We supply radio-controlled toys to two large retail chains, which reopen our prices every spring.
For next season they want a radio-controlled toy tank that drives in any direction and shoots soaked gel beads.

1. Volume: 100,000 a year. Factory cost at most 14 euros without handset, charger and box, and 3% less each year after.
2. It drives ahead and sideways and turns on the spot. At least 0.7 m/s on a hard floor, and up a 10 degree ramp.
3. At most 330 x 195 x 175 mm with the gun forward, and 1 kg. From the side, at least half the height of its running gear is hidden. 10 mm clear under the belly.
4. The turret turns by remote control, 120 degrees each way, at 40 degrees/s or more. A child who twists it by hand must not break it.
5. It shoots our beads, 7.2 to 7.4 mm when soaked: 22 g in store, one shot a second, 3 m range, never more than 0.08 J in a bead.
6. It runs 24 minutes at 9 W on our one-cell pack: 3.7 V, 1,200 mAh, 18.6 mm across, 68 long, on a two-way plug, charged outside the toy. Our handset works at 2.4 GHz.
7. It survives a child's push: 20 N down on the muzzle, 30 N on the lid over the beads.
8. Used indoors. Water from the beads must not stop it.
9. EN 71-1 and EN 62115 apply. The cell is reached only with a tool, and no small part comes loose when its cover is opened.
10. Lights at the nose and on the turret, and sound.
11. The maker is a general toy factory with its own toolroom, presses, printing, painting, welding and assembly lines. Nearby firms supply stampings, castings, turned and formed metal, rubber, textiles, circuit boards, motors and packaging.

---

**Four motors that also go sideways**

Item 2 rules out tracks, which can't move sideways. Four steered wheels could, but they need eight motors, and at 14 euros I can't carry four extra. Four mecanum wheels need one motor each. I make them 60 mm in diameter, 146 mm apart along the hull and 132 mm across. Skirts that come down to 23 mm hide 37 of the 60 mm.

Each wheel has nine rollers, 25 mm long at 45 degrees. One roller covers 2 x atan(8.84/24.5) = 39.7 degrees of the 40 degree pitch, so the wheel runs almost round. Eight of the same rollers would leave gaps of more than 5 degrees. A roller is a TPE tyre moulded on an acetal core. The core's own 2.4 mm journals run in 2.6 mm pockets in the ABS hub halves, which saves 36 steel pins.

At 1 kg the ramp asks for 9.8 x sin 10 = 1.7 N plus friction. A small 130-size brushed motor gives 0.7 mN m continuously. Two gear stages (12.8:1) would leave about 1 N at the four treads, which is too little. Three stages, 8:32, 10:32 and 10:32, make 41:1. With 0.9 per stage that is 0.021 N m a wheel, or 4 x 0.021/0.03 = 2.8 N. At 13,000 rpm the toy runs at 1.0 m/s.

Held at its fused stall torque, a wheel motor puts 0.094/0.008 = 12 N on the last mesh. With 3 mm of face and module 0.5 that is about 26 MPa, which moulded acetal and nylon take.

The stub axle is headed steel, 4 mm in diameter, and runs in greased moulded bores. If the whole toy stands on one wheel, 10 N acts 15.75 mm outside the bearing, and the axle sees about 25 MPa. Ball bearings would add cost for nothing. Two motors lie back to back in an ABS case whose halves are equal, so one mould makes all four halves. All six motors in the toy are the same, and two compound gears serve every train. The price aim decides this.

**A bead with limited energy**

Flywheels would need two motors and a feeder, and they must grip wet beads of varying size. A spring piston needs one motor, and its spring caps the energy. With a rate of 0.245 N/mm it would put up to 0.074 J in a bead that seals fully, and 0.081 J if it came out 10% too strong, which is common. So the main spring has 16.3 active coils and a rate of 0.225 N/mm, 8% less. Its maker sorts it to 9.1 N within 5% at a length of 29.5 mm. It pushes with 4.4 N at rest and 9.1 N after 21 mm, so it stores 0.14 J. Part of that goes into air that leaks past the bead.

The piston runs in a 15.6 mm bore, so it sweeps 191 mm² x 21 mm = 4.0 cm³. A 7.5 mm barrel all the way to the muzzle would hold over 8 cm³, and the air would run out before the bead left. So the driving barrel is only 50 mm long and holds 2.2 cm³. Beyond it the bead flies free in an ABS guide tube with a 10 mm bore. The short barrel is drawn aluminium tube, because a moulded bore with 0.6 degrees of draft would open by 1 mm over that length.

The acetal cylinder does have draft. Its bore grows to 16.0 mm where the piston ring stands when drawn, and the ring is 16.1 mm outside. The cord's tolerance, 0.08 mm on each side, can take 0.16 mm off that, so contact isn't assured there. The bore needs less draft, or the piston a larger ring, before release.

A partly toothed acetal gear draws the nylon piston by its rack and lets go. One wider tooth also pulls the cylinder and nozzle back, so that a bead drops into the breech. The train is 164:1, which gives 79 rpm, or 1.3 shots a second. Just before release the breech is shut again, and the main spring asks for 9.1 x 7 = 64 N mm. The motor gives 75 N mm continuously and 338 N mm when stalled, so it passes the peak easily.

The beads lie in a funnel with slopes of 12 to 18 degrees and a channel one bead wide. A fin on the moving cylinder stirs them at every shot. The slopes cost room: under a cupola 13 mm high I estimate about 70 beads, or 14 g. So the cupola stands 23 mm above the roof, on the same foot but with steeper sides. The 10 mm more add about 19 cm³, and loose beads fill some 55% of that, or 10 g.

**A turret that may be twisted**

The turret turns on a 45 mm collar in a moulded sleeve with 0.3 mm of play all round. A ring gear screwed under the neck traps it. A worm and three further reductions make 1,638:1, or 48 degrees/s, and the worm holds the position. A lug on the ring meets a wall in the hull at 135 degrees each way.

Because the worm can't be driven backward, a hand would load the teeth. 5 N at the muzzle is about 1 N m at the turret and 25 N on the last small-module mesh, close to 70 MPa. So the output pinion sits on a ridged face clutch. A spring presses it with 5.3 N on 55 degree flanks, and it slips at about 0.15 N m at the turret, or 0.8 N at the muzzle. Friction in the collar needs only about 0.02 N m.

20 N down on the muzzle acts 109 mm ahead of the turret's front rim, while the barrel's two feet are screwed down 32 mm behind it. They are pulled up with 20 x 109/32 = 68 N. I give them 3 mm lugs and 10 mm screws, and run gussets from their posts to the turret's bowl. At the neck the ring gear holds about 72 N.

**Skin, water and wires**

Hull, skirts and turret are ABS with 1.2 to 1.4 mm walls. It moulds cleanly, takes cement and costs less than polycarbonate, which I keep for the amber pieces. The hull is one moulding. The skirts are separate, with four screws each from below.

Water from the beads runs out of the launcher through drains at its low points. A raised floor keeps it from the motor. The turret's bowl has three 6 mm weep holes, and a lip round the wire way. The launcher's gear pins and both its springs are stainless.

The pack lies in a bay between the axles, on a 10 A plug. Six stalled motors draw 9.7 A, and each has its own resettable fuse. The aerial is a quarter wave, 31 mm. Each motor, the speaker and each group of lamps has a plugged pair of leads. Four wires rise through the neck in a loose loop that takes the twist. There are six 3 mm LEDs and a 28 mm speaker.

The battery door has a captive M3 screw in a brass insert, and a washer keeps the screw in the door.

**Order of assembly**

Each wheel closes round its axle and rollers. Motors, gears and wheels then go one by one into the lower drive case. The launcher is shut before its two springs go in slack from behind, and the end cap compresses them. The turret drops into the deck, and the ring gear and turret drive follow from below. Then the leads are plugged in and six screws from below close the hull. The same six open it for service. The pack and its door go in last.

**Check against the list**

- Cost: not costed, so neither the 14 euros nor the 3% less each year is shown. All pieces and their assembly must be costed before release. The shared motors and gears, the single drive-case mould, the plain bearings and the ABS skin serve it.
- Speed and ramp: 1.0 m/s and 2.8 N by calculation; to be tested, as are driving sideways and turning on the spot.
- Size: met, 298 x 174 x 166 mm with the gun forward.
- Mass: 750 g estimated, perhaps 850 g once all pieces are weighed; to be tested against 1 kg.
- Wheels hidden: met, 62% at the rear axle and more at the front.
- Clearance: met, 13.6 mm under the head of the battery door's screw, the lowest point.
- Turret: travel met, 135 degrees each way; the 48 degrees/s and the clutch's slip are to be tested.
- Bead store: not shown yet. 14 + 10 = 24 g is an estimate, only 9% above the 22 g, and has to be weighed. If it falls short, the cupola must grow, for which the height limit leaves 9 mm. I chose slopes that feed over volume, and the taller cupola costs some plastic.
- Shots: 1.3 a second by calculation, but drier beads may bring only 1.3 x 0.7 = 0.9, which is a miss. The fin and the outlet must be reworked until at most one feed in ten fails, which leaves 1.3 x 0.9 = 1.17, or 1.05 with a motor that runs 10% slow. I expect 3.2 to 5.4 m depending on bead size, and up to 0.074 x 0.92 = 0.068 J in a bead that seals fully. With the spring's force within 5% that becomes at most 0.074 x 0.92 x 1.05 = 0.071 J, and at least 3.2 x sqrt(0.95) = 3.1 m. Both are close to their limits, and firing must confirm them.
- Run time: 24 minutes at 9 W takes 3.6 of the pack's 4.4 Wh; to be tested. Pack: met, with a bay 69.4 mm long and 19.6 mm high for 68 and 18.6 mm. Handset: the 2.4 GHz band fits, but the radio must also speak the handset's protocol, which I have to ask of the buyer.
- Pushes on muzzle and lid, water, EN 71-1 and EN 62115: to be tested. The door that needs a tool and keeps its screw: met.
- Lights and sound: met.

Weak spots: drier beads may miss up to three feeds in ten, and the last bead stays behind the fin until the toy is tipped. The turret's vertical play lets the muzzle droop about 1 mm. A jammed launcher puts 34 N on its last nylon pinion, about 75 MPa, until the fuse trips. Moist nylon yields at about 45 MPa, so the pinion would fail. The launcher motor needs a current limit, which isn't in the model yet. At half the stall torque the pinion sees about 37 MPa, and 169 N mm still pass the peak of 64 N mm. I want that tested first.

**Drier beads that may not feed**

The model that follows doesn't have the reworked fin and outlet yet. That holds up its release, because item 5 isn't met without them. Trials with drier beads have to settle the fin's shape and the outlet's width. The energy must be measured before release too, because a bead can hit an eye.

design.py (build123d, millimetres) builds the pieces and their assembly, and ends with product, the parts list, where each made piece names the folder of its shop programs. Its other words: bodies: what moves as one, the first standing still; joins: how the copies of a body hold; joints: a tree, each at 0 in the pose drawn; flexible: thin and springy; stops: copies that meet at the end of a range; couples: gears, screws, belts and cables; followers: pushed along until they touch; plucks: bent aside at the tip; rolls: how it runs on the floor; springs: their two ends; cables: drawn only; order: each copy with the way it comes from, and how far; show: about six seconds of the product at work; along: threaded on before the wire is fixed; limbs: a latch, tab or flap that bends as part of its piece; yearly: how many are made in a year; spec: the ratings, loads, sizes and flows of such a product; drives: what moves each axis; tools: tool points with their payload. Part 1 of 4:

FILE: design.py
"""Radio-controlled gel-bead tank on four mecanum wheels. X forward, Y left, Z up."""

import math
from functools import cache

from build123d import *


# Mouldings and their screws
WALL = 1.4
DRAFT = 1
CORE_DRAFT = 0.6  # ribs, bosses and bores
SEAM_W, SEAM_DEPTH = 0.6, 0.4  # panel lines
SCREW_D, PILOT_D, CLEAR_D, BOSS_D = 2.6, 2.08, 2.9, 5.4
SCREW_L, LONG_SCREW_L = 8, 10
EAR, EAR_BOSS_H = 2, 7  # lugs under screw heads, and those that take the thread
HEAD_ROOM, TOWER_D = 5.6, 8
LED_SEAT_D = 3.06  # takes a 3 mm T-1 lamp

# Hull; outlines are those of the left side
NOSE_X, TAIL_X = 130, -130
DECK_Z, RAIL_RISE = 75.3, 3.8
VALLEY_Y, SEAM_Y = 54, 64
DECK_LINE = [(48, DECK_Z), (85.5, 67.5), (127, 45.5)]  # x, z where the deck breaks
RAIL_LINE = [(x, z + RAIL_RISE) for x, z in DECK_LINE[:2]] + [(125.5, 48.8)]
NOSE_PLAN = [(NOSE_X, 0), (NOSE_X, 21.5), (128, 38.6), (122, 53.5)]
NOSE_BEVEL = [((127, 0), (127, 21.5), 41.5), ((127, 21.5), (124.6, 38.6), 42), ((124.6, 38.6), (117.3, 53.5), 43)]
RAIL_NOSE = (125.7, SEAM_Y)
NOSE_RIM_Z, FENDER_RIM_Z, TAIL_RIM_Z = 29, 34.5, 45
WHEEL_ARCH = [(-118, TAIL_RIM_Z), (-112, 68), (52, 68), (86, 62), (101, 54), (106, 45), (118, 45), (120, FENDER_RIM_Z)]
HUMP_Z, HUMP_BASE_Y, HUMP_TOP_Y = 84, 48, 41.5
HUMP_X = (-33, -44, -88)  # foot, top, start of the rear slope
TAIL_NOTCH = [(-115, 23, DECK_Z), (TAIL_X, 35, DECK_Z), (TAIL_X, 29, 64)]  # the scoop in the deck's rear edge
ARCH_Y = 51
PLINTH_R, PLINTH_Z = 41, 80
PLATE_Z, TIER_Z = 76.6, 77.8
PLATE_PLAN = [(58, 0), (58, 19.6), (52.5, 28), (30, 28), (30, 0)]
TIER_PLAN = [(54.5, 0), (54.5, 16), (50.5, 21.3), (32, 21.3), (32, 0)]
CHEVRON = [(34, -8.5), (40, 0), (34, 8.5)]
CHEVRON_PITCH = 6
TIER_SLOTS_Y = (13.5, 16, 18.5)
RIVETS, RIVET_D, RIVET_H = [(33.8, 19.6), (49.5, 19.2)], 1.3, 0.4
PIT_PLAN = [(70, 22.5), (76.5, 35), (106, 35), (114, 25)]  # the sunk panel of the nose
PIT_FLOOR = [(76.5, 65.2), (114, 51.7)]
PIT_FOOT = (81, 30.3)
SCOOP_TOP = [(74, 12, 67.1), (98.5, 14.1, 62)]
SCOOP_FOOT = (103.8, 17.6, 55.3)
SCOOP_MOUTH, SCOOP_SILL, SCOOP_BLEND = [(105, 13.5), (99.8, 10.3), (99.8, 0)], 0.7, 1.5
GRILLE_X, GRILLE_Y, GRILLE_PITCH, GRILLE_LINES, GRILLE_RAKE = 79, 30.3, 2.6, 10, 1.1
STRIP_PLAN = [(80.5, 41.7), (113, 41.7), (120, 38), (120, 40.5), (114, 44.3), (80.5, 44.3)]
HEADLAMP_Y, HEADLAMP_Z = (24, 36.3), (41.8, 45.2)
STRIP_FLANGE = [(79.4, 38.2), (108, 38.2), (112, 35.8), (122, 35.8), (122, 42), (115, 45.7), (79.4, 45.7)]
STRIP_LED, HEADLAMP_LED = (92, 41.5, 56.5), (120, 30, 41.8)
LENS_FLANGE, LENS_BACK_X = 1.2, 123.2
HULL_POSTS = [(98, 24, 46), (25.5, 38, 64), (-114, 34, 64)]  # x, y, z of the foot
SKIRT_TABS = [(112, 45), (40, 68), (-30, 68), (-104, 68)]  # x, z of the underside
SKIRT_TAB_Y = 68.6
TONGUE_W, TONGUE_AT, TONGUE_T = 11.4, (45.65, 41.5), 0.9  # they cover the chassis's axle slots; y, z of the tip

# Skirts
SKIRT_GAP = 0.25
STRIP_Y, SKIRT_Y = 69.3, 86
SKIRT_ROWS = [(-135, 79.1, 68), (48, 79.1, 68), (85.5, 71.3, 59.8), (128, 47.2, 42.4)]  # x, top, shoulder
SKIRT_PLAN = [(126, 60), (125.4, STRIP_Y), (114, 87), (-118.5, 87), (TAIL_X, STRIP_Y), (TAIL_X, 60)]
SKIRT_RIM = [(-140, 38), (-119, 38), (-106, 23), (55, 23), (58.5, 19), (84, 18.3), (113.5, FENDER_RIM_Z), (140, FENDER_RIM_Z)]
SKIRT_SEAMS = [[(-38.5, 63), (-35, STRIP_Y), (-16, 85.6)], [(60.5, 63), (67.5, STRIP_Y), (85, 85.6)]]
VENT_PLAN = [(-60.5, 74), (-65, 81), (-72.4, 81), (-68, 74)]
VENT_PITCH, VENTS = 14, 3
FLUTE_X, FLUTE_PITCH, FLUTES, FLUTE_W, FLUTE_Z = -103, 9.7, 5, 3, 33  # shallow, over the rear wheel

# Turret
TURRET_X, TURRET_SWING = -34, 135
ELEVATION = 2.5  # of barrel and roof
TEE_X, BORE_Z = -47, 121.6  # the origin of the gun's own frame
GUN = Location((TEE_X, 0, BORE_Z), (0, -ELEVATION, 0))
ROOF_V, CUPOLA_V = 21.4, 44.3  # above the bore; the cupola's height makes room for 22 g of beads
RIM_Z, BELT_Z, CREASE_Z = 102, 111.5, 129.5
TURRET_PLAN = [(54.2, 0), (54.2, 39.2), (-5, 60.5), (-38, 60.5), (-119.7, 43), (-119.7, 0)]
ROOF_PLAN = [(-3, 30), (-58, 30), (-112.5, 21)]
CREASE_PLAN = [(34, 37.6), (-4, 51.5), (-38, 51.5), (-114.5, 33)]
CUPOLA_TOP = [(-46.4, 0), (-46.4, 17), (-107.4, 17), (-107.4, 0)]
CUPOLA_LEAN, CUPOLA_BEVEL = (21.7, 8.5, 10.6), 1.8  # front, side and back; the bevel runs along the sides
LAMP_FLOOR_Z = 127.5
LAMP_BAY = [(-4.5, 56), (-10.5, 33), (-56, 33), (-57, 56)]
LAMP_AT, LAMP_AXIS = (-32, 43.4), 5.6  # axis above the floor
LAMP_DRUM, LAMP_ENDS, LAMP_NOSE = (-9, 7, 6.4), (-16, 15.5, 5.2), (14.5, 18.5, 3.2)  # from, to, radius
LAMP_BANDS = [(-17, -14.5, 5.9), (-9.2, -7.6, 6.8), (5.6, 7.2, 6.8)]
LAMP_SCREWS_X, LAMP_WALL = (-6, 6), 1.2
EYE_PLAN = [(30, 16.5), (56, 14.4), (56, 32.6), (30, 26.3)]  # the two recesses in the face
EYE_FLOOR, EYE_BLEND = [(30, 120), (53.6, 111.9)], 2
FIN_Y, FIN_T = 22.3, 2.2
FIN_LINE = [(30.2, 128.8), (35.5, 126.8), (49.8, 113.6)]
CHEEK_SEAM = [(-9.5, 27), (-4.5, 35.6), (21.8, 42.6), (39.6, 44.4)]
TAIL_SEAM = [(-87, 20.9), (-66, 42.5), (-47, 58.5)]
CHEEK_GILL, CHEEK_GILL_PITCH, CHEEK_GILL_DEPTH = [(3.5, 53.7), (6.1, 52.8), (8.2, 54.1), (5.6, 55)], (5, -1.8), 0.7
TAIL_RIBS = [(125.5, -93), (121, -71), (116.5, -64)]  # height, front end
HATCH_U, HATCH_Y = (-33, -1), 12.5  # in the gun's frame
HATCH_BAR_GAPS_Y = (10.2, 11.8)
HATCH_PIVOT, HATCH_PEG_D, HATCH_SWING = (-32, CUPOLA_V - 3.1), 2.8, 95
HATCH_RIB_U, HATCH_POST_W, HATCH_T = -9, 14, 2.2
CATCH_V, CATCH_Y, CATCH_BEND = CUPOLA_V - 10, (7.4, 10.4), 6
NAIL_NOTCH = (12, 2.5)  # width and depth
RIDGE_LINE = [(6, 28.5), (13, 32), (42.8, 32), (59.4, 20.6)]  # the ribbed roof piece, in the gun's frame
RIDGE_Y, RIDGE_PITCH, RIDGE_GROOVE, RIDGE_BEVEL = (10.3, 12.2), 3.5, 1.3, 0.4
RIDGE_SCREWS_U, HOPPER_PEGS_U, HOPPER_PEG_D = (18, 35), (12.8, 40.2), 2.4
BLOCK_LINE = [(-108, 146.5), (-123, 144), (-136, 120.5), (-134, 116), (-114, 115)]  # rear block, x and z
BLOCK_Y = 10
TURRET_SCREWS = [(44, 29.5, 103), (-84, 35, 122)]  # x, y, z of the joint
FLOOR_Z, BOWL_R = 95, (33.8, 39.8)
NECK_Z, NECK_D, NECK_PLAY = 81.5, 45, 0.3
WIRE_WAY_D, RING_SCREW_R = 22, 16.6
DRIP_LIP, WEEP_D, WEEP_R = 2.6, 6, 29
DISH_WALL, BOWL_CROWN = 1.2, 0.4  # the bowl's floor is thicker over the neck, and falls to the weep holes

# Barrel, in the gun's frame: u along the bore, v above it
BARREL_WALL = 1.4
BARREL_RAKE = 1.2  # draft of the faces across the barrel
BARREL_SECTION = [(7.3, 8.9), (11.7, 1.7), (11.7, -7), (6.7, -14.2)]  # half width, v
BARREL_ROOT_U, BARREL_ROOT_V, BARREL_STEP_U = 61, 11.7, (99.8, 104.2)
MUZZLE_LINE, MUZZLE_BEVEL = [(203.5, 8.9), (205, 6.6), (194, -14.2)], 0.4
SIGHT = (195, 200.5, 5, 11)  # from, to, half width, top
BARREL_SLOTS = [(106.5, 119.7), (127.5, 169), (174.5, 176.5), (179, 181), (183.5, 185.5)]
SLOT_V, SLOT_RAKE = (-0.3, -4.5), 3.5
BARREL_SCREWS = [(84, -9.8), (180, -9.8)]
BARREL_PEGS = [(90, 8.3), (150, -10.8)]
MUZZLE_D, MUZZLE_BORE, MUZZLE_PROUD = 13.6, 10.8, 4
LUG_W, LUG_H, LUG_V = 8.8, 3.6, -10.2
TUBE_D, BORE_D, TUBE_U, TUBE_PLAY = 10, 7.5, (10.6, 60.6), 0.4  # for gel beads of 7.2 to 7.4; it holds about half the air that the piston sweeps
TUBE_COLLAR_D, TUBE_COLLAR_U = 13, 55  # the socket behind the shroud, in which the inner barrel ends
SLEEVE_D, SLEEVE_WALL, SLEEVE_U = 11, 0.5, (62.8, 192)  # the guide tube, in which the bead flies free
TUBE_STOP_BORE, FOOT_RIB_U, SLEEVE_RIB_U, BARREL_RIB_T = 8.8, 69, 124.4, 1.2
TUBE_LEAD, BORE_LEAD = (0.3, 0.5), 0.2  # chamfers at the breech end: for the seal, and for the bead
BARREL_FOOT, BARREL_FOOT_SIZE = (21, 15.6, 112), (10, 3)  # x, y, z of the underside; width and thickness
GUSSET_TOE, GUSSET_HEEL = (51.6, 104), (-30, 44.5, 102)  # x, z at the front lip; x, y, z beside the bowl's rim
CHIN_RIB = (51.2, 107)  # x and top

# Wheels
AXLE_X, TRACK_Y, WHEEL_R = 73, 66, 30
ROLLERS, ROLLER_PITCH_R, ROLLER_SLANT = 9, 24.5, 45
ROLLER_L, ROLLER_END_D, ROLLER_GAP = 25, 8, 0.55  # the gap keeps the rubber off the prongs
CORE_L, CORE_D, CORE_END_D, CORE_COLLAR, CORE_PLAY = 30.4, 4.6, 3.8, (5.8, 1.6), 0.3
JOURNAL_D, JOURNAL_SEAT, JOURNAL_LEAD = 2.4, 2.6, 0.45
PRONG_T, PRONG_BLEND = 3.7, 1.8
PRONG_PLAN = [(12.4, 2.9), (26.9, 5.6), (26.9, 10.8), (25.7, 13.5), (22.3, 13.5), (11, 6.6)]  # outward and along the rim, from the wheel's axis
HUB_W, DRUM_R, FLANGE_R, FLANGE_T = 15.5, 14, 20, 1.8  # the width is that of one half
HUB_WEB, HUB_BOSS_D, HUB_SCREW_R, HUB_PEG_ANGLE = 2.2, 7.2, 8, 30
AXLE_D, AXLE_TIP_D, AXLE_HEX, AXLE_HEAD = 4, 3, 7, 2  # the thin end passes the second gear
AXLE_END_Y, AXLE_STEP_Y, KNURL_Y = 28.6, (37.3, 38.1), (38.2, 42.6)

# Motor: 130 size, 3.7 V
MOTOR_D, MOTOR_FLATS, MOTOR_L, MOTOR_CAP = 20.1, 15.1, 25, 5
MOTOR_SHAFT_D, MOTOR_SHAFT_L, MOTOR_BOSS_D, MOTOR_BOSS_H = 2, 9, 6.1, 1.6
MOTOR_TAB_X, MOTOR_TAB_L = 6.6, 3
MOTOR_RATED, MOTOR_STALL, MOTOR_RPM = 0.0007, 0.0037, 13000
STAGE_YIELD, WORM_YIELD = 0.9, 0.4
STALL_SHARE = 0.85  # what its fuse and transistors leave of the stall current

# Gear trains
MODULE, SHIFT, BACKLASH = 0.5, 0.25, 0.14  # pinions are shifted out and wheels in; each tooth is thinned by the backlash; all in modules
PRESSURE_ANGLE, PINION_ADDENDUM = 20, 0.85
MOTOR_TEETH, WHEEL_TEETH, PINION_TEETH, BIG_TEETH = 8, 32, 10, 40
MOTOR_SPAN, GEAR_SPAN, BIG_SPAN = (MODULE * n / 2 for n in (MOTOR_TEETH + WHEEL_TEETH, PINION_TEETH + WHEEL_TEETH, PINION_TEETH + BIG_TEETH))
PLANES, STACK = [(0.4, 2.9), (3.3, 5.8), (6.2, 9.2)], 9.6  # the three meshes along a pin
PIN_D, PIN_SEAT_D, GEAR_BORE, GEAR_HUB_D = 2, 2.04, 2.2, 3.9
PIN_ROOM, END_PLAY = 0.6, 0.25  # along a pin, whose length is within 0.5 (ISO 2338); beside a gear or a motor
PINION_AT, PINION_L = 1.9, 5  # on the motor's shaft
CASE_WALL = 1.5

# Twin-motor drive case: u runs from the axle toward the middle of the tank
DRIVE_GEARS_U = (GEAR_SPAN, 2 * GEAR_SPAN)
DRIVE_MOTOR_U = 2 * GEAR_SPAN + MOTOR_SPAN
MOTOR_FACE_Y, STACK_Y, DRIVE_SIDE_Y = 30, 31.65, 44.4
DRIVE_PIN_Y, DRIVE_PIN_L = 29, 14
DRIVE_DEPTH, DRIVE_FLOOR, DRIVE_BACK_U, MOTOR_ROOM = 10.1, 1.1, -10.7, 15.4
DRIVE_SCREWS, DRIVE_PEGS = [(-14, 37), (44.5, 20)], [(-7.6, 33.1), (37.1, 41.3)]
DRIVE_CASE_SCREW = (44.5, 11.5)
AXLE_BOSS_D, AXLE_PLAY, AXLE_GUSSET_T, SEAT_LEAD = 8.4, 0.2, 1.8, 0.3
MESH_TURNS, MESH_OUT = (9, 9, 17), 1.2  # each gear rolls into its seat about the pitch point, once it is pushed this far into mesh

# Chassis
BELLY_Z, CHASSIS_Y, CHASSIS_WALL = 16, 46.7, 1.2
CHASSIS_PLAN = [(124.3, 0), (124.3, 21), (122.5, 38), (119, CHASSIS_Y), (-126.8, CHASSIS_Y), (-126.8, 0)]
CHASSIS_RAMP = [(90, BELLY_Z), (124, 27)]
CHASSIS_RIM = [(-135, 58), (-126, 58), (-125, 73.4), (48, 73.4), (85, 65.5), (115, 49.5), (119, 35), (135, 35)]  # close under the deck
OUTRIGGER = [(47.5, 64), (85, 38), (85, 31)]  # y, z of the fins that back the skirts
BAY_X, BAY_Y, BAY_DEPTH, BAY_RIB_Y = 16, 34.7, 21, 26
CELL_D, CELL_L, CELL_X = 18.6, 68, -6.2
DOOR_LAP, DOOR_SLIDE, DOOR_SCREW_X, DOOR_LUG, DOOR_TAB_Y, DOOR_TAB_W = 2, 2.4, 22.5, (4.2, 5.6), 8, 6
CAPTIVE_D, CAPTIVE_L, CAPTIVE_NECK, INSERT_D, INSERT_L = 3, 10, (2.2, 6.2), 4, 4  # M3 screw and its brass insert
RETAINER, RETAINER_GRIP, RETAINER_RIM_D = (2.4, 5.6, 0.6), 0.08, 7.4  # bore, outside, thickness
INSERT_Z = BELLY_Z + CAPTIVE_NECK[1]
BAY_PLUG_AT, BAY_SOCKET_Z = (9.6, 0), 45
BAY_BOARD_PLAN, BAY_BOARD_SCREW_X, BAY_BOARD_PAD, WIRE_HOLE_D = (-11.2, 11.2, -8.4, 4), 8, (2, -6.4), 1.5  # from the socket
SPEAKER_X, SPEAKER_SCREW_Y, CLAMP_Z = 71, 19, 24
SPEAKER_Z = BELLY_Z + WALL + 1
SOUND_HOLE_D, SOUND_RINGS = 2.4, [(3.6, 6), (7, 12), (10.4, 18)]

# The toothed edge under the nose
TEETH, TOOTH_PITCH, TOOTH_W, TOOTH_T, TOOTH_TIP_Z = 11, 8.3, (7.6, 4.4), (2.6, 2.2), 21.5

# Main board and bought electrics
BOARD_X, BOARD_Z, BOARD_L, BOARD_W, BOARD_T, BOARD_R = -89, 25.8, 64, 53, 1.6, 2
BOARD_HOLES, BOARD_HOLE_D = [(x, y) for x in (-28, 28) for y in (-22.5, 22.5)], 2.9
SWITCH_AT, SWITCH_SIZE, SWITCH_LEVER, SWITCH_TRAVEL, SWITCH_PITCH = (-24.5, 0), (12.7, 6.9, 8), (4, 3, 4), 4, 4.7
SWITCH_HOLE_D = 1.6
SOCKETS = {  # on the board: x, y and turn
    "battery": (-17, 21.5, 0), "rear left": (-6.5, 21.5, 0), "front left": (6.5, 21.5, 0), "speaker": (17, 21.5, 0),
    "nose lamps": (-17, -21.5, 180), "rear right": (-6.5, -21.5, 180), "front right": (6.5, -21.5, 180), "turret": (19.5, -21.5, 180),
    "launcher": (26, 5, -90), "turret lamps": (26, -4, -90)}
AERIAL_AT, AERIAL_L = (-29, -14), 31  # a quarter wave at 2.4 GHz
# JST PH and VH two-way plugs: pitch, housing, its offset from the pins, height when mated, hole in the board
PH = dict(pitch=2, size=(5.9, 4.5, 6), offset=-0.55, mated=8, hole=0.75)
VH = dict(pitch=3.96, size=(7.86, 6.8, 3.2), offset=-1.4, mated=16.5, hole=1.7)
VH_POST, VH_LOCK, VH_LATCH_Y = (1.14, -3.7, 10.9), (5.46, 2, 3.7, 9.4), 5.7
SPEAKER_D, SPEAKER_H, SPEAKER_RIM, SPEAKER_RIM_H, SPEAKER_TRAY, SPEAKER_FLOOR, SPEAKER_CUP = 28, 5, 2, 0.6, 2.6, 22, 13.5
LEAD, POWER_LEAD = dict(d=1, bend=3.6), dict(d=1.8, bend=5.5)
FORK_X = -10
LANES = {"front left": (15, 44.3), "front right": (-15, 44.3), "speaker": (21.5, 44.3), "battery": (32, 53.2)}  # y, z of each pair over the bay
NECK_LANE, NECK_FORK_Y = (TURRET_X - 2, 86.7), 21  # x, z of the pairs in the turret's bowl
LAMP_LINK = (-2, 12, 132)  # x, y, z of the pair between the turret's lamps: over the barrel, as it comes down with the shell

# Turret drive, in its own frame: the output pinion is the origin and the train runs along +x
RING_MODULE, RING_TEETH, SLEW_TEETH = 1, 60, 15
RING_Z, RING_H, SLEW_BEARING, SLEW_TURN = 72, 6, 155, -90
STOP_R, STOP_W, STOP_H = (25.4, 28), 10, 5
SLEW_AT = tuple(a + b for a, b in zip((TURRET_X, 0), Vector(RING_MODULE * (RING_TEETH + SLEW_TEETH) / 2, 0).rotate(Axis.Z, SLEW_BEARING)))
SLEW = Location((*SLEW_AT, 0), (0, 0, SLEW_TURN))
SLEW_GEARS_X = (BIG_SPAN, BIG_SPAN + GEAR_SPAN)
WORM_D, WORM_L, WORM_PLAY = 5, 12, 0.02  # the diameter is at the pitch line
WORM_X = SLEW_GEARS_X[1] + MODULE * (WHEEL_TEETH / 2 - SHIFT) + WORM_D / 2 + 0.05
SLEW_FLOOR_Z, SLEW_LID_Z, SLEW_MOTOR_Y = 48.8, 64, -10
SLEW_STACK_Z, SLEW_MOTOR_Z = SLEW_LID_Z - STACK - 0.1, SLEW_FLOOR_Z + MOTOR_FLATS / 2
SLEW_PLAN = [(-12.7, -5.3), (-5.3, -12.7), (21.7, -12.7), (21.7, -42.5), (45.15, -42.5), (45.15, 12.7), (-5.3, 12.7), (-12.7, 5.3)]
SLEW_SCREWS = [(-2, -16), (48.5, 5), (18.4, -32)]
SLEW_LID_SCREWS = [(-15.7, 0, 0), (12, -16, 90)]  # x, y and the way to the wall
SLEW_PIN_L, OUTPUT_PIN_L = 18, 28
CLUTCH_Z, CLUTCH_RIDGES, CLUTCH_R, CLUTCH_RIDGE_H, CLUTCH_FLANK = (61.2, 63.6), 6, 4.8, 0.6, 55
CLUTCH_SPRING = dict(wire=0.5, outer=5, active_coils=7, free_length=17, fitted_length=11.5)

# Launcher, in its own frame: u and v as in the gun's, w to the right
LAUNCHER = GUN * Rot(90, 0, 0)
CYLINDER_V, CYLINDER_BORE, CYLINDER_D, CYLINDER_U = -3, 15.6, 18.9, (-37, -9)
NOZZLE_D, NOZZLE_SLOT, NOZZLE_U = 8.6, (5.6, 3.2), 5.2
THROAT_D, SEAT_ANGLE, BREECH_D = 7.6, 30, 8.8  # the nozzle shuts on a cone behind the throat
PISTON_U, PISTON_D, PISTON_HEAD_D, PISTON_BORE = (-40, -10.5), 13, 15.2, 9.5
SEAL_U, SEAL_D, SEAL_CORD, CYLINDER_DRAFT = -13.3, 12.5, 1.8, 0.5
SEAL_ROOT_D, SEAL_GROOVE = 11.9, 2.4  # the ring floats: it touches the bore, but not the groove's root
TUBE_SEAL_CORD, TUBE_SEAL_BORE, TUBE_SEAL_ROOM = 1, 11.6, 1.5
LIP_D, LIP_CORD = 7, 1.5  # a soft ring behind the barrel holds the bead until the shot
PISTON_STROKE, BREECH_STROKE = 22.7, 11
RACK_MODULE, SECTOR_TEETH, SECTOR_CUT, RACK_W, RACK_BACK_V, RACK_END_U = 1, 14, 5, 5, -12.8, 9
SECTOR_U, TRAIN_V, SECTOR_REST = -10, -23, 20  # at rest the first tooth stands so many degrees above the horizontal
RACK_FIRST_U, RACK_PITCH_V = SECTOR_U + 3.3, TRAIN_V + RACK_MODULE * SECTOR_TEETH / 2
TAPPET_V, TAPPET_T, TAPPET_W, FINGER_W = TRAIN_V + 2.7, 2.2, (-5.4, -2.9), -4.6
TAPPET_TOE = (2, -14.8)  # how far it stands forward, and its top
GUN_GEARS_U = tuple(SECTOR_U + BIG_SPAN + k * GEAR_SPAN for k in range(3))
GUN_MOTOR_U, GUN_MOTOR_W = GUN_GEARS_U[2] + MOTOR_SPAN, 8.1
GUN_STACK_W, GUN_PIN_L = 12.5, 28
GUN_INPUT_W = GUN_STACK_W + PLANES[1][0] - PLANES[0][0]  # the gear next to the motor stands one plane further out
CASE_INSIDE_W = {1: GUN_INPUT_W + 0.1, -1: -9.8}  # right and left
CASE_BACK, CASE_FRONT, CASE_NOSE, CASE_TOP, CASE_STEP, CASE_SOLE, CASE_DAM = -64.5, 16.6, 42.8, 8.2, -7, -35.8, -33.5
CASE_OUTLINE = [(CASE_BACK, -18.7), (-24.5, -18.7), (-21.8, -28), (-15.5, CASE_SOLE), (-4, CASE_SOLE), (-1, CASE_DAM), (25, CASE_DAM), (28, CASE_SOLE),
                (37.5, CASE_SOLE), (CASE_NOSE, -31), (CASE_NOSE, CASE_STEP), (CASE_FRONT, CASE_STEP), (CASE_FRONT, CASE_TOP), (CASE_BACK, CASE_TOP)]
CASE_DRAINS, CASE_DRAIN = [(-61, -18), (-14.6, -35)], (3.6, 5)  # at both low points; the raised floor keeps water from the motor
CASE_SCREWS = [(-54, CASE_TOP + 3, -90), (CASE_FRONT - 3.2, CASE_TOP + 3, -90), (CASE_NOSE + 3, -18, 180)]  # u, v and the way to the wall
LAUNCHER_FEET = [(-92, 21, 105.5), (-51, 21, 93)]  # x, y, z of the underside
GUIDE_RIB_U, GUIDE_D, GUIDE_END_U = (-36, -34.5), 7.2, -38
GUIDE_PLATE, GUIDE_PLATE_T = [(-6, -13.5), (0, -13.5), (7.2, -2), (7.2, 12), (0, 19.2), (-6, 19.2), (-10.6, 4), (-10.6, -4)], 1.8  # v, w
GUIDE_SCREW_W = {side: w + side * CASE_WALL / 2 for side, w in CASE_INSIDE_W.items()}
RETURN_AT, RETURN_PEG_L, RETURN_ROD_L = (4.4, 8.9), 11, 30  # v, w of the return spring
PAWL_AT, PAWL_BLOCK, PAWL_T, PAWL_TOOTH = (28.1, -11.4), 5.4, 0.7, 7  # the last is the gap of the first gear in which it lies
PAWL_TAIL, PAWL_BITE, PAWL_SEAT_W = (12, 1.4), 0.75, GUN_STACK_W + 0.1
TEE_D, TEE_NECK_D, FEED_D, FEED_MOUTH, TEE_TOP, TEE_U, TEE_RIBS_U = 13.8, 11.2, 8.2, (10, 1.2), 8.4, (-8.5, 15), (-8.4, 11.6)
HOPPER_V, HOPPER_Y, HOPPER_WALL, OUTLET_D = 10.1, 19, 1.3, 8.4  # floor at the outlet, and half width, inside
HOPPER_RIM_U, HOPPER_FOOT_Y = -45, 15  # where the rim under the roof ends; half width
HOPPER_SLOPES, HOPPER_STEPS = (14, 18, 12), (2, 6.5)  # from the back, the left and the right; left and right of the outlet
STIRRER_LINE, STIRRER_W = [(-9, 5.5), (-9, 9), (-7, 12), (-3, 12.1), (-3, 12.6), (-10, 18.5), (-12, 18.4), (-16, 12), (-16.5, 5.5)], (-3.2, -1.4)
BRACKET_Y, BRACKET_RIB_H = 9.3, (8, 2.6)  # of the hopper: half width; depth of its ribs at the root and at the end
MAIN_SPRING = dict(wire=0.7, outer=9, active_coils=16.3, free_length=70, fitted_length=50.5)  # sorted to 9.1 N within 5% at 29.5, which limits a bead's energy
RETURN_SPRING = dict(wire=0.35, outer=3.8, active_coils=42, free_length=78, fitted_length=54)


def tan(degrees):
    return math.tan(math.radians(degrees))


def taper(length):
    return abs(length) * tan(CORE_DRAFT)


def polar(radius, degrees):
    return radius * math.cos(math.radians(degrees)), radius * math.sin(math.radians(degrees))


def on_line(line, x):
    """The height at x of a line of (x, height) corners, carried on past its ends."""
    (x0, z0), (x1, z1) = next(((a, b) for a, b in zip(line, line[1:]) if x <= b[0]), line[-2:])
    return z0 + (z1 - z0) * (x - x0) / (x1 - x0)


def in_gun(x, z):
    """u and v of a point of the tank."""
    point = (GUN.inverse() * Pos(x, 0, z)).position
    return point.X, point.Z


def placed(frame, *point):
    """Where a point of a frame lies in the tank."""
    return tuple((frame * Pos(*point)).position)


def roof_z(x, v=ROOF_V):
    return BORE_Z + v / math.cos(math.radians(ELEVATION)) + (x - TEE_X) * tan(ELEVATION)


def flipped(points):
    return [(p[0], -p[1], *p[2:]) for p in points]


def both_sides(points):
    return [*points, *flipped(points)]


def whole(half):
    """The outline whose left half is given."""
    half = [p for p in half if p[1]]
    return half + flipped(half)[::-1]


def box_plan(x0, x1, y0, y1):
    return [(x0, y0), (x1, y0), (x1, y1), (x0, y1)]


def mitred(before, corner, after, by):
    """A corner moved to the left of both its edges."""
    a, b = ((Vector(q) - Vector(p)).normalized() for p, q in ((before, corner), (corner, after)))
    moved = Vector(corner) + Vector(0, 0, 1).cross(a + b) * (by / (1 + a.dot(b)))
    return moved.X, moved.Y


def shrunk(outline, by):
    """An outline with its edges moved inward, or outward if by is negative."""
    turn = sum(a[0] * b[1] - b[0] * a[1] for a, b in zip(outline, outline[1:] + outline[:1]))
    return [mitred(outline[k - 1], p, outline[(k + 1) % len(outline)], math.copysign(1, turn) * by) for k, p in enumerate(outline)]


def stroke(line, width=SEAM_W):
    """The outline of a band along a line."""
    run = [tuple(Vector(line[0]) * 2 - Vector(line[1])), *line, tuple(Vector(line[-1]) * 2 - Vector(line[-2]))]
    left, right = ([mitred(*run[k:k + 3], side * width / 2) for k in range(len(line))] for side in (1, -1))
    return left + right[::-1]


def prism(outline, start, end, draft=0, plane=Plane.XY):
    """An outline at height start, drawn to end; its sides lean in by the draft."""
    with BuildPart() as part:
        if draft:
            root, tip = ([plane.from_local_coords((*p, height)) for p in shrunk(outline, abs(height - start) * tan(draft))] for height in (start, end))
            sides = [[root[k - 1], root[k], tip[k], tip[k - 1]] for k in range(len(outline))]
            add(Solid(Shell([Face(Wire.make_polygon(corners)) for corners in (root, tip, *sides)])))
        else:
            with BuildSketch(plane.offset(start)):
                Polygon(*outline, align=None)
            extrude(amount=end - start, dir=plane.z_dir)
    return part.part


def peg(d, root, tip, draft=CORE_DRAFT, at=(0, 0)):
    """A boss or core pin along Z, d across at its tip."""
    with BuildPart() as part:
        with BuildSketch(Plane((*at, 0), x_dir=(1, 0, 0), z_dir=(0, -1, 0))):
            Polygon((0, root), (d / 2 + abs(tip - root) * tan(draft), root), (d / 2, tip), (0, tip), align=None)
        revolve(axis=Axis((*at, 0), (0, 0, 1)))
    return part.part


def rod(d, start, end, at=(0, 0)):
    return peg(d, start, end, 0, at)


def core_pin(d, floor, mouth, at=(0, 0)):
    """A hole that is d across at its mouth and narrows toward its floor."""
    return peg(d, floor, mouth, -CORE_DRAFT, at)


def screw_boss(root, tip, at=(0, 0)):
    return peg(BOSS_D, root, tip, at=at) - core_pin(PILOT_D, root, tip, at)


def wire_fork(x, y, floor, lane, d, turn=0):
    """A slotted post that grips a pair of leads, one over the other; they run along X, unless it is turned."""
    top, half = lane + d + 1, d / 2
    with BuildPart() as fork:
        with Locations(Location((x, y, 0), (0, 0, turn))):
            add(prism(box_plan(-WALL / 2, WALL / 2, -half - 1.6, half + 1.6), top, floor, -CORE_DRAFT))
            add(prism([(-half, lane - d - 0.2), (half, lane - d - 0.2), (half + 0.04, top), (-half - 0.04, top)], -2, 2, plane=Plane.YZ), mode=Mode.SUBTRACT)
    return fork.part


def turned(profile, axis=Axis.Z):
    """A body of revolution from its (radius, length) corners."""
    with BuildPart() as part:
        with BuildSketch(Plane.XZ):
            Polygon(*(profile if axis == Axis.Z else [(u, r) for r, u in profile]), align=None)
        revolve(axis=axis)
    return part.part


def bore(d, start, end, lead=SEAT_LEAD, at=(0, 0)):
    """A hole along Z with a lead-in at its end."""
    return Pos(*at) * turned([(0, start), (d / 2, start), (d / 2, end - math.copysign(lead, end - start)), (d / 2 + lead, end), (0, end)])


def across(a, b):
    """The facet that runs across the tank through two (x, z) corners."""
    return (a[0], 0, a[1]), (a[0], 10, a[1]), (b[0], 0, b[1])


def level(z):
    return across((0, z), (10, z))


def walls(plan, z, lean=DRAFT):
    """Facets on the edges of an anticlockwise plan at height z; they lean inward as they rise."""
    facets = []
    for k, (a, b) in enumerate(zip(plan, plan[1:])):
        inward = Vector(a[1] - b[1], b[0] - a[0]).normalized() * tan(lean[k] if isinstance(lean, tuple) else lean)
        facets.append(((*a, z), (*b, z), tuple(Vector(*a, z + 1) + inward)))
    return facets


def outward(corners, inside):
    """The plane of a facet, facing away from a point."""
    a, b, c = map(Vector, corners)
    normal = (b - a).cross(c - a).normalized()
    return Plane(a, z_dir=normal * math.copysign(1, normal.dot(a - Vector(inside))))


def bevel(first, second, inside, depth):
    """The facet that breaks the edge between two others."""
    a, b = outward(first, inside), outward(second, inside)
    edge, normal = a.intersect(b), (a.z_dir + b.z_dir).normalized()
    corner = edge.position - normal * depth
    return corner, corner + edge.direction, corner + normal.cross(edge.direction)


def faceted(facets, inside, inset=0, bounds=(), sides=(1, -1)):
    """The convex body round a point that facets of three corners enclose, each moved in by inset; bounds stay in place."""
    with BuildPart() as body:
        Box(500, 400, 400)
        for corners, by in [*((f, inset) for f in facets), *((f, 0) for f in bounds)]:
            plane = outward(corners, inside)
            a, normal = plane.origin, plane.z_dir
            for side in sides if abs(normal.Y) > 1e-6 else sides[:1]:
                split(bisect_by=Plane((a.X, side * a.Y, a.Z), z_dir=(normal.X, side * normal.Y, normal.Z)).offset(-by), keep=Keep.BOTTOM)
    return body.part


def across_prism(outline, half_width=120):
    """An outline of (x, z) corners drawn right across the tank."""
    return prism(outline, -half_width, half_width, plane=Plane.XZ)


def scribed(outlines, below, low, high=170):
    """Cutters for grooves with these plan outlines, down to the body below."""
    tools = [prism(outline, low, high) for outline in outlines]
    return tools[0].fuse(*tools[1:]) - below if tools[1:] else tools[0] - below


def mirrored(part, plane=Plane.XZ):
    with BuildPart() as other:
        add(part)
        mirror(about=plane, mode=Mode.REPLACE)
    return other.part


# Hull

def deck_facets(line):
    return [level(line[0][1]), *(across(a, b) for a, b in zip(line, line[1:]))]


def deck_z(x):
    return min(DECK_Z, on_line(DECK_LINE, x))


TAIL_FACET = walls([(TAIL_X, 10), (TAIL_X, 0)], TAIL_RIM_Z)


@cache
def deck_body(inset):
    """Deck, glacis and nose between the rails."""
    bevels = []
    for (a, b, z), foot in zip(NOSE_BEVEL, NOSE_PLAN[1:]):
        bevels.append(((*a, deck_z(a[0])), (*b, deck_z(b[0])), (foot[0] - 0.2, foot[1], z + 1.5 * (foot[1] > 50))))
    facets = [*deck_facets(DECK_LINE), *walls(NOSE_PLAN, NOSE_RIM_Z), *bevels, *TAIL_FACET]
    return faceted(facets, (0, 0, 50), inset, [level(0), *walls([(10, 58), (0, 58)], 0)])


def rail_body(inset):
    """The raised edge of the deck, on the left."""
    valley = [(TAIL_X, DECK_Z), *DECK_LINE]
    ramps = [((a[0], VALLEY_Y, a[1]), (b[0], VALLEY_Y, b[1]), (a[0], SEAM_Y, a[1] + RAIL_RISE)) for a, b in zip(valley, valley[1:])]
    sides = [*walls([NOSE_PLAN[-1], RAIL_NOSE], NOSE_RIM_Z), *walls([RAIL_NOSE, (TAIL_X, SEAM_Y)], TAIL_RIM_Z, CORE_DRAFT)]
    return faceted([*deck_facets(RAIL_LINE), *ramps, *sides, *TAIL_FACET], (0, 58, 50), inset, [level(0), *walls([(0, 50), (10, 50)], 0)], (1,))


def hump_body(inset):
    """The rear deck, which wraps round the turret's plinth."""
    foot, top, knee = HUMP_X
    tail = (TAIL_NOTCH[0][0] + 0.5, HUMP_TOP_Y - 6, DECK_Z)
    facets = [level(HUMP_Z), across((foot, DECK_Z), (top, HUMP_Z)), across((knee, HUMP_Z), tail[::2]),
              ((foot, HUMP_BASE_Y, DECK_Z), (knee, HUMP_BASE_Y, DECK_Z), (knee, HUMP_TOP_Y, HUMP_Z)),
              (tail, (knee - 14, HUMP_BASE_Y, DECK_Z), (knee, HUMP_TOP_Y, HUMP_Z))]
    well = peg(2 * (PLINTH_R + inset), HUMP_Z + 5, DECK_Z - 10, 3, (TURRET_X, 0))
    return faceted(facets, (-70, 0, 76), inset, [level(DECK_Z - 0.3 - inset)]) - well


def notch_body(inset):
    inner, outer, low = TAIL_NOTCH
    return faceted([across(inner[::2], low[::2]), (inner, outer, low)], (TAIL_X, 0, DECK_Z), -inset, [level(90), across((-140, 0), (-140, 10))])


def pit_body(inset):
    """The sunk panel in the glacis."""
    rim = [(x, y, deck_z(x)) for x, y in PIT_PLAN]
    foot = (*PIT_FOOT, on_line(PIT_FLOOR, PIT_FOOT[0]))
    facets = [across(*PIT_FLOOR), across(rim[0][::2], PIT_FLOOR[0]), (rim[0], rim[1], foot), (rim[1], rim[2], foot),
              *walls([PIT_PLAN[3], PIT_PLAN[2]], rim[3][2], -20), *walls([(PIT_PLAN[3][0], 0), PIT_PLAN[3]], rim[3][2], -20)]
    return faceted(facets, (90, 0, 70), -inset, [level(76)])


def scoop_body(inset):
    back, front = SCOOP_TOP
    facets = [across(back[::2], front[::2]), across(front[::2], SCOOP_FOOT[::2]), (back, front, SCOOP_FOOT)]
    sill = across(*((x, z + SCOOP_SILL) for x, z in PIT_FLOOR))
    mouth = faceted([sill, *walls(SCOOP_MOUTH, SCOOP_FOOT[2], -2)], (103, 0, 60), -inset, [level(70), across((110, 0), (110, 10))])
    with BuildPart() as scoop:
        add(faceted(facets, (90, 0, 55), inset, [level(48), across((back[0] - 1, 0), (back[0] - 1, 10))]))
        if not inset:
            fillet([edge for edge in scoop.edges() if edge.center().Z > 49 and edge.center().X > back[0]], SCOOP_BLEND)
        add(mouth, mode=Mode.SUBTRACT)
    return scoop.part


@cache
def hull_body(inset):
    """The hull as a solid; with an inset, what lies that far under its skin."""
    rail = rail_body(inset)
    with BuildPart() as body:
        add([deck_body(inset), rail, mirrored(rail)])
        add(pit_body(inset), mode=Mode.SUBTRACT)
        add(scoop_body(inset))
        add(notch_body(inset), mode=Mode.SUBTRACT)
        add(hump_body(inset))
        add(peg(2 * (PLINTH_R - inset) - 3, DECK_Z - 3, PLINTH_Z - inset, 35, (TURRET_X, 0)))
        add(faceted([level(PLATE_Z), *walls(PLATE_PLAN, PLATE_Z, (42, 42, 50, 50))], (45, 0, 72), inset, [level(69)]))
        add(faceted([level(TIER_Z), *walls(TIER_PLAN, TIER_Z, 40)], (45, 0, 76), inset, [level(74)]))
    return body.part


@cache
def hull_underside():
    """All that lies below the hull's rim."""
    lip = [(-120, FENDER_RIM_Z), (-VALLEY_Y, FENDER_RIM_Z), (-50, NOSE_RIM_Z), (50, NOSE_RIM_Z), (VALLEY_Y, FENDER_RIM_Z), (120, FENDER_RIM_Z)]
    with BuildPart() as below:
        add(prism([*lip, (120, -40), (-120, -40)], 100, 180, plane=Plane.YZ))
        add(prism(box_plan(-180, 110, -120, 120), -40, TAIL_RIM_Z))
        arch = prism([(-118, 30), *WHEEL_ARCH, (120, 30)], -120, -ARCH_Y, plane=Plane.XZ) - prism(box_plan(118, 130, 0, VALLEY_Y), 0, 80)
        add([arch, mirrored(arch)])
    return below.part


def hull_lines():
    """Panel lines, louvres and slots in the hull's skin, in plan."""
    lines = [[(111.2, 30), (124.6, 38.6), (131, 38.6)], [(115, 24.1), (118, 21.3), (131, 21.3)],
             [(112, 52.5), (115.8, 50.8)], [(111.8, 50.3), (117.3, 47.7)], [(111.4, 48.2), (118.4, 44.7)]]
    for k in range(GRILLE_LINES):
        x = GRILLE_X + k * GRILLE_PITCH
        inner = on_line([SCOOP_TOP[0][:2], SCOOP_FOOT[:2]], x) + 1.6
        run = min(GRILLE_Y - inner, (x - PIT_FLOOR[0][0] - 0.8) / GRILLE_RAKE, 1.4 * k + 4)
        lines.append([(x - GRILLE_RAKE * run, inner + run), (x, inner)])
    lines = [line for half in lines for line in (half, flipped(half))]
    for k in range(3):
        x, y = GRILLE_X + (GRILLE_LINES + k) * GRILLE_PITCH, 21.3 + k / 2
        half = [(x - GRILLE_RAKE * (GRILLE_Y + k / 2 - y), GRILLE_Y + k / 2), (x, y)]
        lines.append(half + flipped(half)[::-1])
    rim = shrunk(whole(PIT_PLAN[::-1]), -0.8)
    lines += [[(121.3, -21.3), (121.3, 21.3)], rim, [rim[0], rim[-1]]]
    return [stroke(line) for line in lines]


def headlamp_windows(draft, front=NOSE_X + 2):
    """The two lenses, which narrow toward the front, or their openings, which widen."""
    one = prism(box_plan(*HEADLAMP_Y, *HEADLAMP_Z), HEADLAMP_LED[0], front, draft, Plane.YZ)
    return [one, mirrored(one)]


def swing_stop():
    """An arc behind the turret's axis, whose ends meet the lug of the ring gear."""
    (inner, outer), low, high = STOP_R, RING_Z + 0.6, PLINTH_Z - WALL / 2
    with BuildPart() as stop:
        add(turned([(inner + 0.1, low), (outer - 0.1, low), (outer, high), (inner, high)]))
        for side in (1, -1):
            with Locations(Rot(0, 0, side * TURRET_SWING)):
                add(prism(box_plan(0, 40, side * STOP_W / 2, side * 40), high, low, CORE_DRAFT), mode=Mode.INTERSECT)
    return stop.part


@cache
def make_hull():
    """ABS shell: deck, nose, rails and the turret's bearing."""
    core = hull_body(WALL / 2)
    sleeve = NECK_D / 2 + NECK_PLAY
    with BuildPart() as hull:
        add(hull_body(0))
        add([hull_body(WALL), hull_underside()], mode=Mode.SUBTRACT)
        add(scribed(hull_lines(), hull_body(SEAM_DEPTH), NOSE_RIM_Z - 1), mode=Mode.SUBTRACT)
        for y in TIER_SLOTS_Y:
            add([prism(box_plan(36, 44, s * y - 0.6, s * y + 0.6), TIER_Z - SEAM_DEPTH, TIER_Z + 1) for s in (1, -1)], mode=Mode.SUBTRACT)
        with Locations((0, 0), (CHEVRON_PITCH, 0)):
            add(prism(stroke(CHEVRON, 2.6), TIER_Z - 0.1, TIER_Z + 0.9, 20))
        add([peg(RIVET_D, TIER_Z - 0.1, TIER_Z + RIVET_H, 25, at) for at in both_sides(RIVETS)])
        add([prism(outline, 40, 80) for outline in (STRIP_PLAN, flipped(STRIP_PLAN))], mode=Mode.SUBTRACT)
        add(headlamp_windows(-CORE_DRAFT), mode=Mode.SUBTRACT)
        # Turret bearing with its drip lip, the wall that ends the swing, and the upper seat of the pinion's pin
        with Locations((TURRET_X, 0)):
            add(rod(2 * sleeve, 60, 90), mode=Mode.SUBTRACT)
            add(turned([(sleeve + 0.5, NECK_Z), (sleeve, NECK_Z - 0.5), (sleeve + 0.1, RING_Z + 0.3), (sleeve + WALL, RING_Z + 0.3),
                        (sleeve + WALL + 0.1, PLINTH_Z - WALL / 2), (sleeve + WALL, NECK_Z)]))
            add(swing_stop())
        seat = [core_pin(PIN_SEAT_D + 0.08, 85, RING_Z + 0.2, SLEW_AT), bore(PIN_D, RING_Z + 2, RING_Z + 0.2, 0.7, SLEW_AT)]
        add((peg(BOSS_D, 85, RING_Z + 0.2, at=SLEW_AT) - seat) & core)
        # Tongues over the axle slots, screw posts and the skirts' tabs
        for x in (AXLE_X, -AXLE_X):
            plan = box_plan(x - TONGUE_W / 2, x + TONGUE_W / 2, TONGUE_AT[0] - TONGUE_T, TONGUE_AT[0])
            add([prism(outline, TONGUE_AT[1], 90, -CORE_DRAFT) & core for outline in (plan, flipped(plan))])
        posts = [*both_sides(HULL_POSTS), *(placed(SLEW, *at, SLEW_LID_Z + WALL) for at in SLEW_SCREWS)]
        add([screw_boss(90, z, (x, y)) & core for x, y, z in posts])
        for x, z in SKIRT_TABS:
            tab = prism(box_plan(x - 4.5, x + 4.5, SEAM_Y - 1.2, SKIRT_TAB_Y + 3.6), z, z + EAR) - rod(CLEAR_D, z - 1, z + 5, (x, SKIRT_TAB_Y))
            add([tab, mirrored(tab)])
    return hull.part


@cache
def skirt_body(inset):
    """The left skirt as a solid: a loft whose front shoulder twists, cut off by its end facets."""
    drop = 1.15 * inset
    with BuildPart() as body:
        for x, top, shoulder in SKIRT_ROWS:
            with BuildSketch(Plane.YZ.offset(x)):
                Polygon((55, 0), (100, 0), (100, top - drop + (shoulder - top) * (100 - STRIP_Y) / (SKIRT_Y - STRIP_Y)),
                        (STRIP_Y, top - drop), (55, top - drop), align=None)
        loft(ruled=True)
        add(faceted(walls(SKIRT_PLAN, 20, (DRAFT, CORE_DRAFT, DRAFT, DRAFT, CORE_DRAFT)), (0, 70, 40), inset, sides=(1,)), mode=Mode.INTERSECT)
    return body.part


def skirt_underside():
    return across_prism([(-170, -30), (-170, SKIRT_RIM[0][1]), *SKIRT_RIM[1:-1], (170, FENDER_RIM_Z), (170, -30)], 150)


def skirt_inside():
    """The hull's side of the seam."""
    return faceted(walls([(10, SEAM_Y + SKIRT_GAP), (0, SEAM_Y + SKIRT_GAP)], TAIL_RIM_Z, CORE_DRAFT), (0, 0, 40), sides=(1,))


def vent_plans(by=0):
    return [shrunk([(x - k * VENT_PITCH, y) for x, y in VENT_PLAN], by) for k in range(VENTS)]


def skirt_flutes():
    top, foot = FLUTE_W / 2, FLUTE_W / 2 + (FLUTE_Z - BELLY_Z) * tan(DRAFT)
    flute = across_prism([(-foot, BELLY_Z), (foot, BELLY_Z), (top, FLUTE_Z), (-top, FLUTE_Z)])
    return [Pos(FLUTE_X + k * FLUTE_PITCH, 0) * flute & skirt_body(0) for k in range(FLUTES)]

@cache
def make_skirt_left():
    with BuildPart() as skirt:
        add(skirt_body(0))
        add([skirt_body(WALL), skirt_underside(), skirt_inside()], mode=Mode.SUBTRACT)
        add(scribed([stroke(line) for line in SKIRT_SEAMS], skirt_body(SEAM_DEPTH), 55), mode=Mode.SUBTRACT)
        add([flute - skirt_body(SEAM_DEPTH) for flute in skirt_flutes()], mode=Mode.SUBTRACT)
        add([prism(plan, 60, 85) for plan in vent_plans()], mode=Mode.SUBTRACT)
        add([screw_boss(85, z + EAR, (x, SKIRT_TAB_Y)) & skirt_body(WALL / 2) for x, z in SKIRT_TABS])
    return skirt.part


def make_skirt_right():
    return mirrored(make_skirt_left())


@cache
def make_vent_insert_left():
    """Three open frames on a plate that lies under the skirt's shoulder."""
    first, last = vent_plans()[0], vent_plans()[-1]
    plate = box_plan(last[2][0] - 1.5, first[0][0] + 2.5, first[0][1] - 2, first[1][1] + 2)
    with BuildPart() as insert:
        add(prism(plate, 60, 85) & skirt_body(WALL))
        add([prism(plan, 60, 85) & skirt_body(0.1) for plan in vent_plans(0.1)])
        add(skirt_body(WALL + LENS_FLANGE), mode=Mode.SUBTRACT)
        add(scribed(vent_plans(1.1), skirt_body(WALL), 60), mode=Mode.SUBTRACT)
    return insert.part


def make_vent_insert_right():
    return mirrored(make_vent_insert_left())


@cache
def make_light_strip_left():
    """Amber rib on a flange, with a socket for its lamp."""
    x, y, z = STRIP_LED
    with BuildPart() as strip:
        add(prism(STRIP_FLANGE, 40, 80) & deck_body(WALL))
        add(prism(shrunk(STRIP_PLAN, 0.1), 40, 80) & deck_body(0.1))
        add(deck_body(WALL + LENS_FLANGE), mode=Mode.SUBTRACT)
        add((peg(LED_SEAT_D + 2.3, 70, z, at=(x, y)) - core_pin(LED_SEAT_D + 0.06, 70, z, (x, y))) & deck_body(WALL + LENS_FLANGE / 2))
    return strip.part


def make_light_strip_right():
    return mirrored(make_light_strip_left())


@cache
def make_headlamp_bar():
    """Both headlamp lenses on one strap behind the nose."""
    x, y, z = HEADLAMP_LED
    with BuildPart() as bar:
        add(prism(box_plan(-HEADLAMP_Y[1] - 1.5, HEADLAMP_Y[1] + 1.5, 37.5, 40.9), 120, 135, plane=Plane.YZ) & deck_body(WALL))
        add(deck_body(WALL + LENS_FLANGE), mode=Mode.SUBTRACT)
        for side, window in zip((1, -1), headlamp_windows(CORE_DRAFT)):
            bridge = prism(box_plan(side * HEADLAMP_Y[0], side * HEADLAMP_Y[1], 39.5, 43), x, 135, CORE_DRAFT, Plane.YZ) & deck_body(WALL)
            add(((window & deck_body(0.3)) + bridge) - deck_body(WALL + LENS_FLANGE) - prism(box_plan(0, LENS_BACK_X, -50, 50), 0, 60))
            with Locations(Plane.YZ):
                add(peg(LED_SEAT_D + 2.2, 132, x, at=(side * y, z)) & Plane.YZ.to_local_coords(deck_body(WALL + LENS_FLANGE)))
                add(peg(LED_SEAT_D, x, x + 4.4, at=(side * y, z)), mode=Mode.SUBTRACT)
    return bar.part


# Turret

def roof_facet(v):
    return across((0, roof_z(0, v)), (-50, roof_z(-50, v)))


@cache
def turret_core(inset):
    """The turret's facets, without cupola and recesses."""
    belt = [(x, y, BELT_Z) for x, y in shrunk(whole(TURRET_PLAN), (BELT_Z - RIM_Z) * tan(DRAFT))[:4]]
    crease = [(x, y, CREASE_Z) for x, y in CREASE_PLAN]
    roof = [(x, y, roof_z(x)) for x, y in ROOF_PLAN]
    facets = [roof_facet(ROOF_V), *walls(TURRET_PLAN, RIM_Z), across(belt[0][::2], crease[0][::2]), across(crease[0][::2], roof[0][::2]),
              across(belt[3][::2], roof[2][::2]), (belt[0], belt[1], crease[0]), (belt[1], belt[2], crease[1]), (belt[2], belt[3], crease[2]),
              (crease[0], crease[1], roof[0]), (crease[1], crease[2], roof[0]), (crease[2], crease[3], roof[2])]
    return faceted(facets, (-30, 0, 120), inset, [level(90)])


@cache
def cupola_body(inset):
    top = [(x, y, roof_z(x, CUPOLA_V)) for x, y in CUPOLA_TOP]
    facets = [roof_facet(CUPOLA_V)]
    for a, b, lean, out in zip(top, top[1:], CUPOLA_LEAN, ((1, 0), (0, 1), (-1, 0))):
        facets.append((a, b, (a[0] + out[0] * tan(lean), a[1] + out[1] * tan(lean), a[2] - 1)))
    (x0, y, z0), (x1, _, z1) = top[1:3]
    facets.append(((x0, y - CUPOLA_BEVEL, z0), (x1, y - CUPOLA_BEVEL, z1), (x0, y, z0 - CUPOLA_BEVEL)))
    return faceted(facets, (-75, 0, 148), inset, [roof_facet(ROOF_V - 0.3 - inset)])


def eye_body(inset):
    """The left recess in the turret's face."""
    with BuildPart() as eye:
        add(faceted([across(*EYE_FLOOR), *walls([*EYE_PLAN, EYE_PLAN[0]], EYE_FLOOR[0][1], -2)], (40, FIN_Y, 130), -inset, [level(150)], (1,)))
        fillet([edge for edge in eye.faces().sort_by(Axis.X)[0].edges() if 125 < edge.center().Z < 145], EYE_BLEND + inset)
    return eye.part


@cache
def turret_body(inset):
    bay = faceted([level(LAMP_FLOOR_Z), *walls(LAMP_BAY[::-1], LAMP_FLOOR_Z, -9)], (-30, 45, 135), -inset, [level(160)], (1,))
    eye = eye_body(inset)
    with BuildPart() as body:
        add(turret_core(inset))
        add([bay, mirrored(bay), eye, mirrored(eye)], mode=Mode.SUBTRACT)
        add(cupola_body(inset))
    return body.part


def barrel_notch():
    """Where the barrel passes the turret's face, open downward."""
    (top_y, top_v), (side_y, side_v) = BARREL_SECTION[:2]
    root_y = top_y + (top_y - side_y) * (BARREL_ROOT_V - top_v) / (top_v - side_v)
    half = [(root_y + 0.1, BARREL_ROOT_V + 0.2), (side_y + 0.2, side_v + 0.1), (side_y + 0.6, -36)]
    return GUN * prism(half + [(-y, v) for y, v in half[::-1]], BARREL_ROOT_U - 0.3, 150, plane=Plane.YZ)


def hatch_window():
    corners = [(GUN * Pos(u, y, CUPOLA_V)).position for u, y in box_plan(HATCH_PIVOT[0] - 3.4, HATCH_U[1] + 0.25, -HATCH_Y - 0.25, HATCH_Y + 0.25)]
    return [(p.X, p.Y) for p in corners]


def catch_ways():
    """The ways of the hatch's two catches, which swing forward as they rise."""
    front, (near, far) = hatch_window()[1][0], CATCH_Y
    low, high = roof_z(front, CATCH_V), roof_z(front, CUPOLA_V) + 1
    way = prism([(front - 1, low), (front + 0.95, low), (front + 1.6, high), (front - 1, high)], near - 0.6, far + 0.6, plane=Plane.XZ)
    return [way, mirrored(way)]


def turret_lines():
    lines = [CHEEK_SEAM, TAIL_SEAM]
    (x0, y0), (x1, y1) = TURRET_PLAN[3:5]
    lean = (y0 - CREASE_PLAN[2][1]) / (CREASE_Z - BELT_Z)
    lines += [[(x, on_line([(x1, y1), (x0, y0)], x) - lean * (z - BELT_Z)) for x in (front, x1)] for z, front in TAIL_RIBS]
    outlines = [stroke(line, 0.7 if line in (CHEEK_SEAM, TAIL_SEAM) else 1.2) for line in lines]
    return outlines + [flipped(outline) for outline in outlines]


def cheek_gills():
    gills = [[(x + k * CHEEK_GILL_PITCH[0], y + k * CHEEK_GILL_PITCH[1]) for x, y in CHEEK_GILL] for k in range(4)]
    return gills + [flipped(gill) for gill in gills]


def fin_slot(play):
    return shrunk(box_plan(FIN_LINE[0][0], FIN_LINE[-1][0], FIN_Y - FIN_T / 2, FIN_Y + FIN_T / 2), -play)


@cache
def make_turret_shell():
    core, window = turret_body(WALL / 2), hatch_window()
    with BuildPart() as shell:
        add(turret_body(0))
        add([turret_body(WALL), prism(box_plan(-150, 80, -80, 80), 80, RIM_Z), barrel_notch(), prism(window, 146, 170)], mode=Mode.SUBTRACT)
        add(scribed(turret_lines(), turret_body(SEAM_DEPTH), BELT_Z), mode=Mode.SUBTRACT)
        add(scribed(cheek_gills(), turret_body(CHEEK_GILL_DEPTH), BELT_Z), mode=Mode.SUBTRACT)
        back, (inner, outer) = window[0][0], HATCH_BAR_GAPS_Y
        for span in ((-inner, inner), (outer, HATCH_Y + 1), (-outer, -HATCH_Y - 1)):  # bar behind the hatch
            add(prism(box_plan(back - 3, back - 0.1, *span), roof_z(back, CUPOLA_V) - 0.5, roof_z(back, CUPOLA_V) + 1, 8))
        # Catch ribs of the hatch, the hopper's pegs, ribs for the rear block, screw bosses and holes
        front = window[1][0]
        rib = box_plan(front + 0.95, front + 2.6, CATCH_Y[0] - 0.2, CATCH_Y[1] + 0.2)
        add([prism(plan, roof_z(front, CATCH_V), 167, -CORE_DRAFT) & cupola_body(WALL / 2) for plan in (rib, flipped(rib))])
        add(catch_ways(), mode=Mode.SUBTRACT)
        for x, _, z in (placed(GUN, u, 0, ROOF_V - 1.5 * WALL) for u in HOPPER_PEGS_U):
            add([peg(HOPPER_PEG_D, z + 1, z - 0.8, at=(x, 0)), peg(HOPPER_PEG_D - 1, z - 0.8, z - 1.65, 30, (x, 0))])
        for side in (1, -1):
            add(prism(box_plan(-118.3, -111, side * (BLOCK_Y - 3.3), side * (BLOCK_Y - 1.7)), 114, 138, CORE_DRAFT) - turret_core(WALL / 2))
        add([screw_boss(145, z, (x, y)) & core for x, y, z in both_sides(TURRET_SCREWS)])
        add([prism(outline, 108, 121) for outline in (fin_slot(0.1), flipped(fin_slot(0.1)))], mode=Mode.SUBTRACT)
        with Locations(*both_sides([LAMP_AT])):
            add([rod(LED_SEAT_D, 120, 130), *(rod(CLEAR_D, 120, 130, (x, 0)) for x in LAMP_SCREWS_X)], mode=Mode.SUBTRACT)
        add([rod(CLEAR_D + 0.2, 138, 150, ((GUN * Pos(u, 0, ROOF_V - 1)).position.X, 0)) for u in RIDGE_SCREWS_U], mode=Mode.SUBTRACT)
    return shell.part


@cache
def dish_body(inset):
    return faceted([level(FLOOR_Z), *walls(TURRET_PLAN, RIM_Z - 1.2, -47)], (-30, 0, 100), inset, [level(110)])
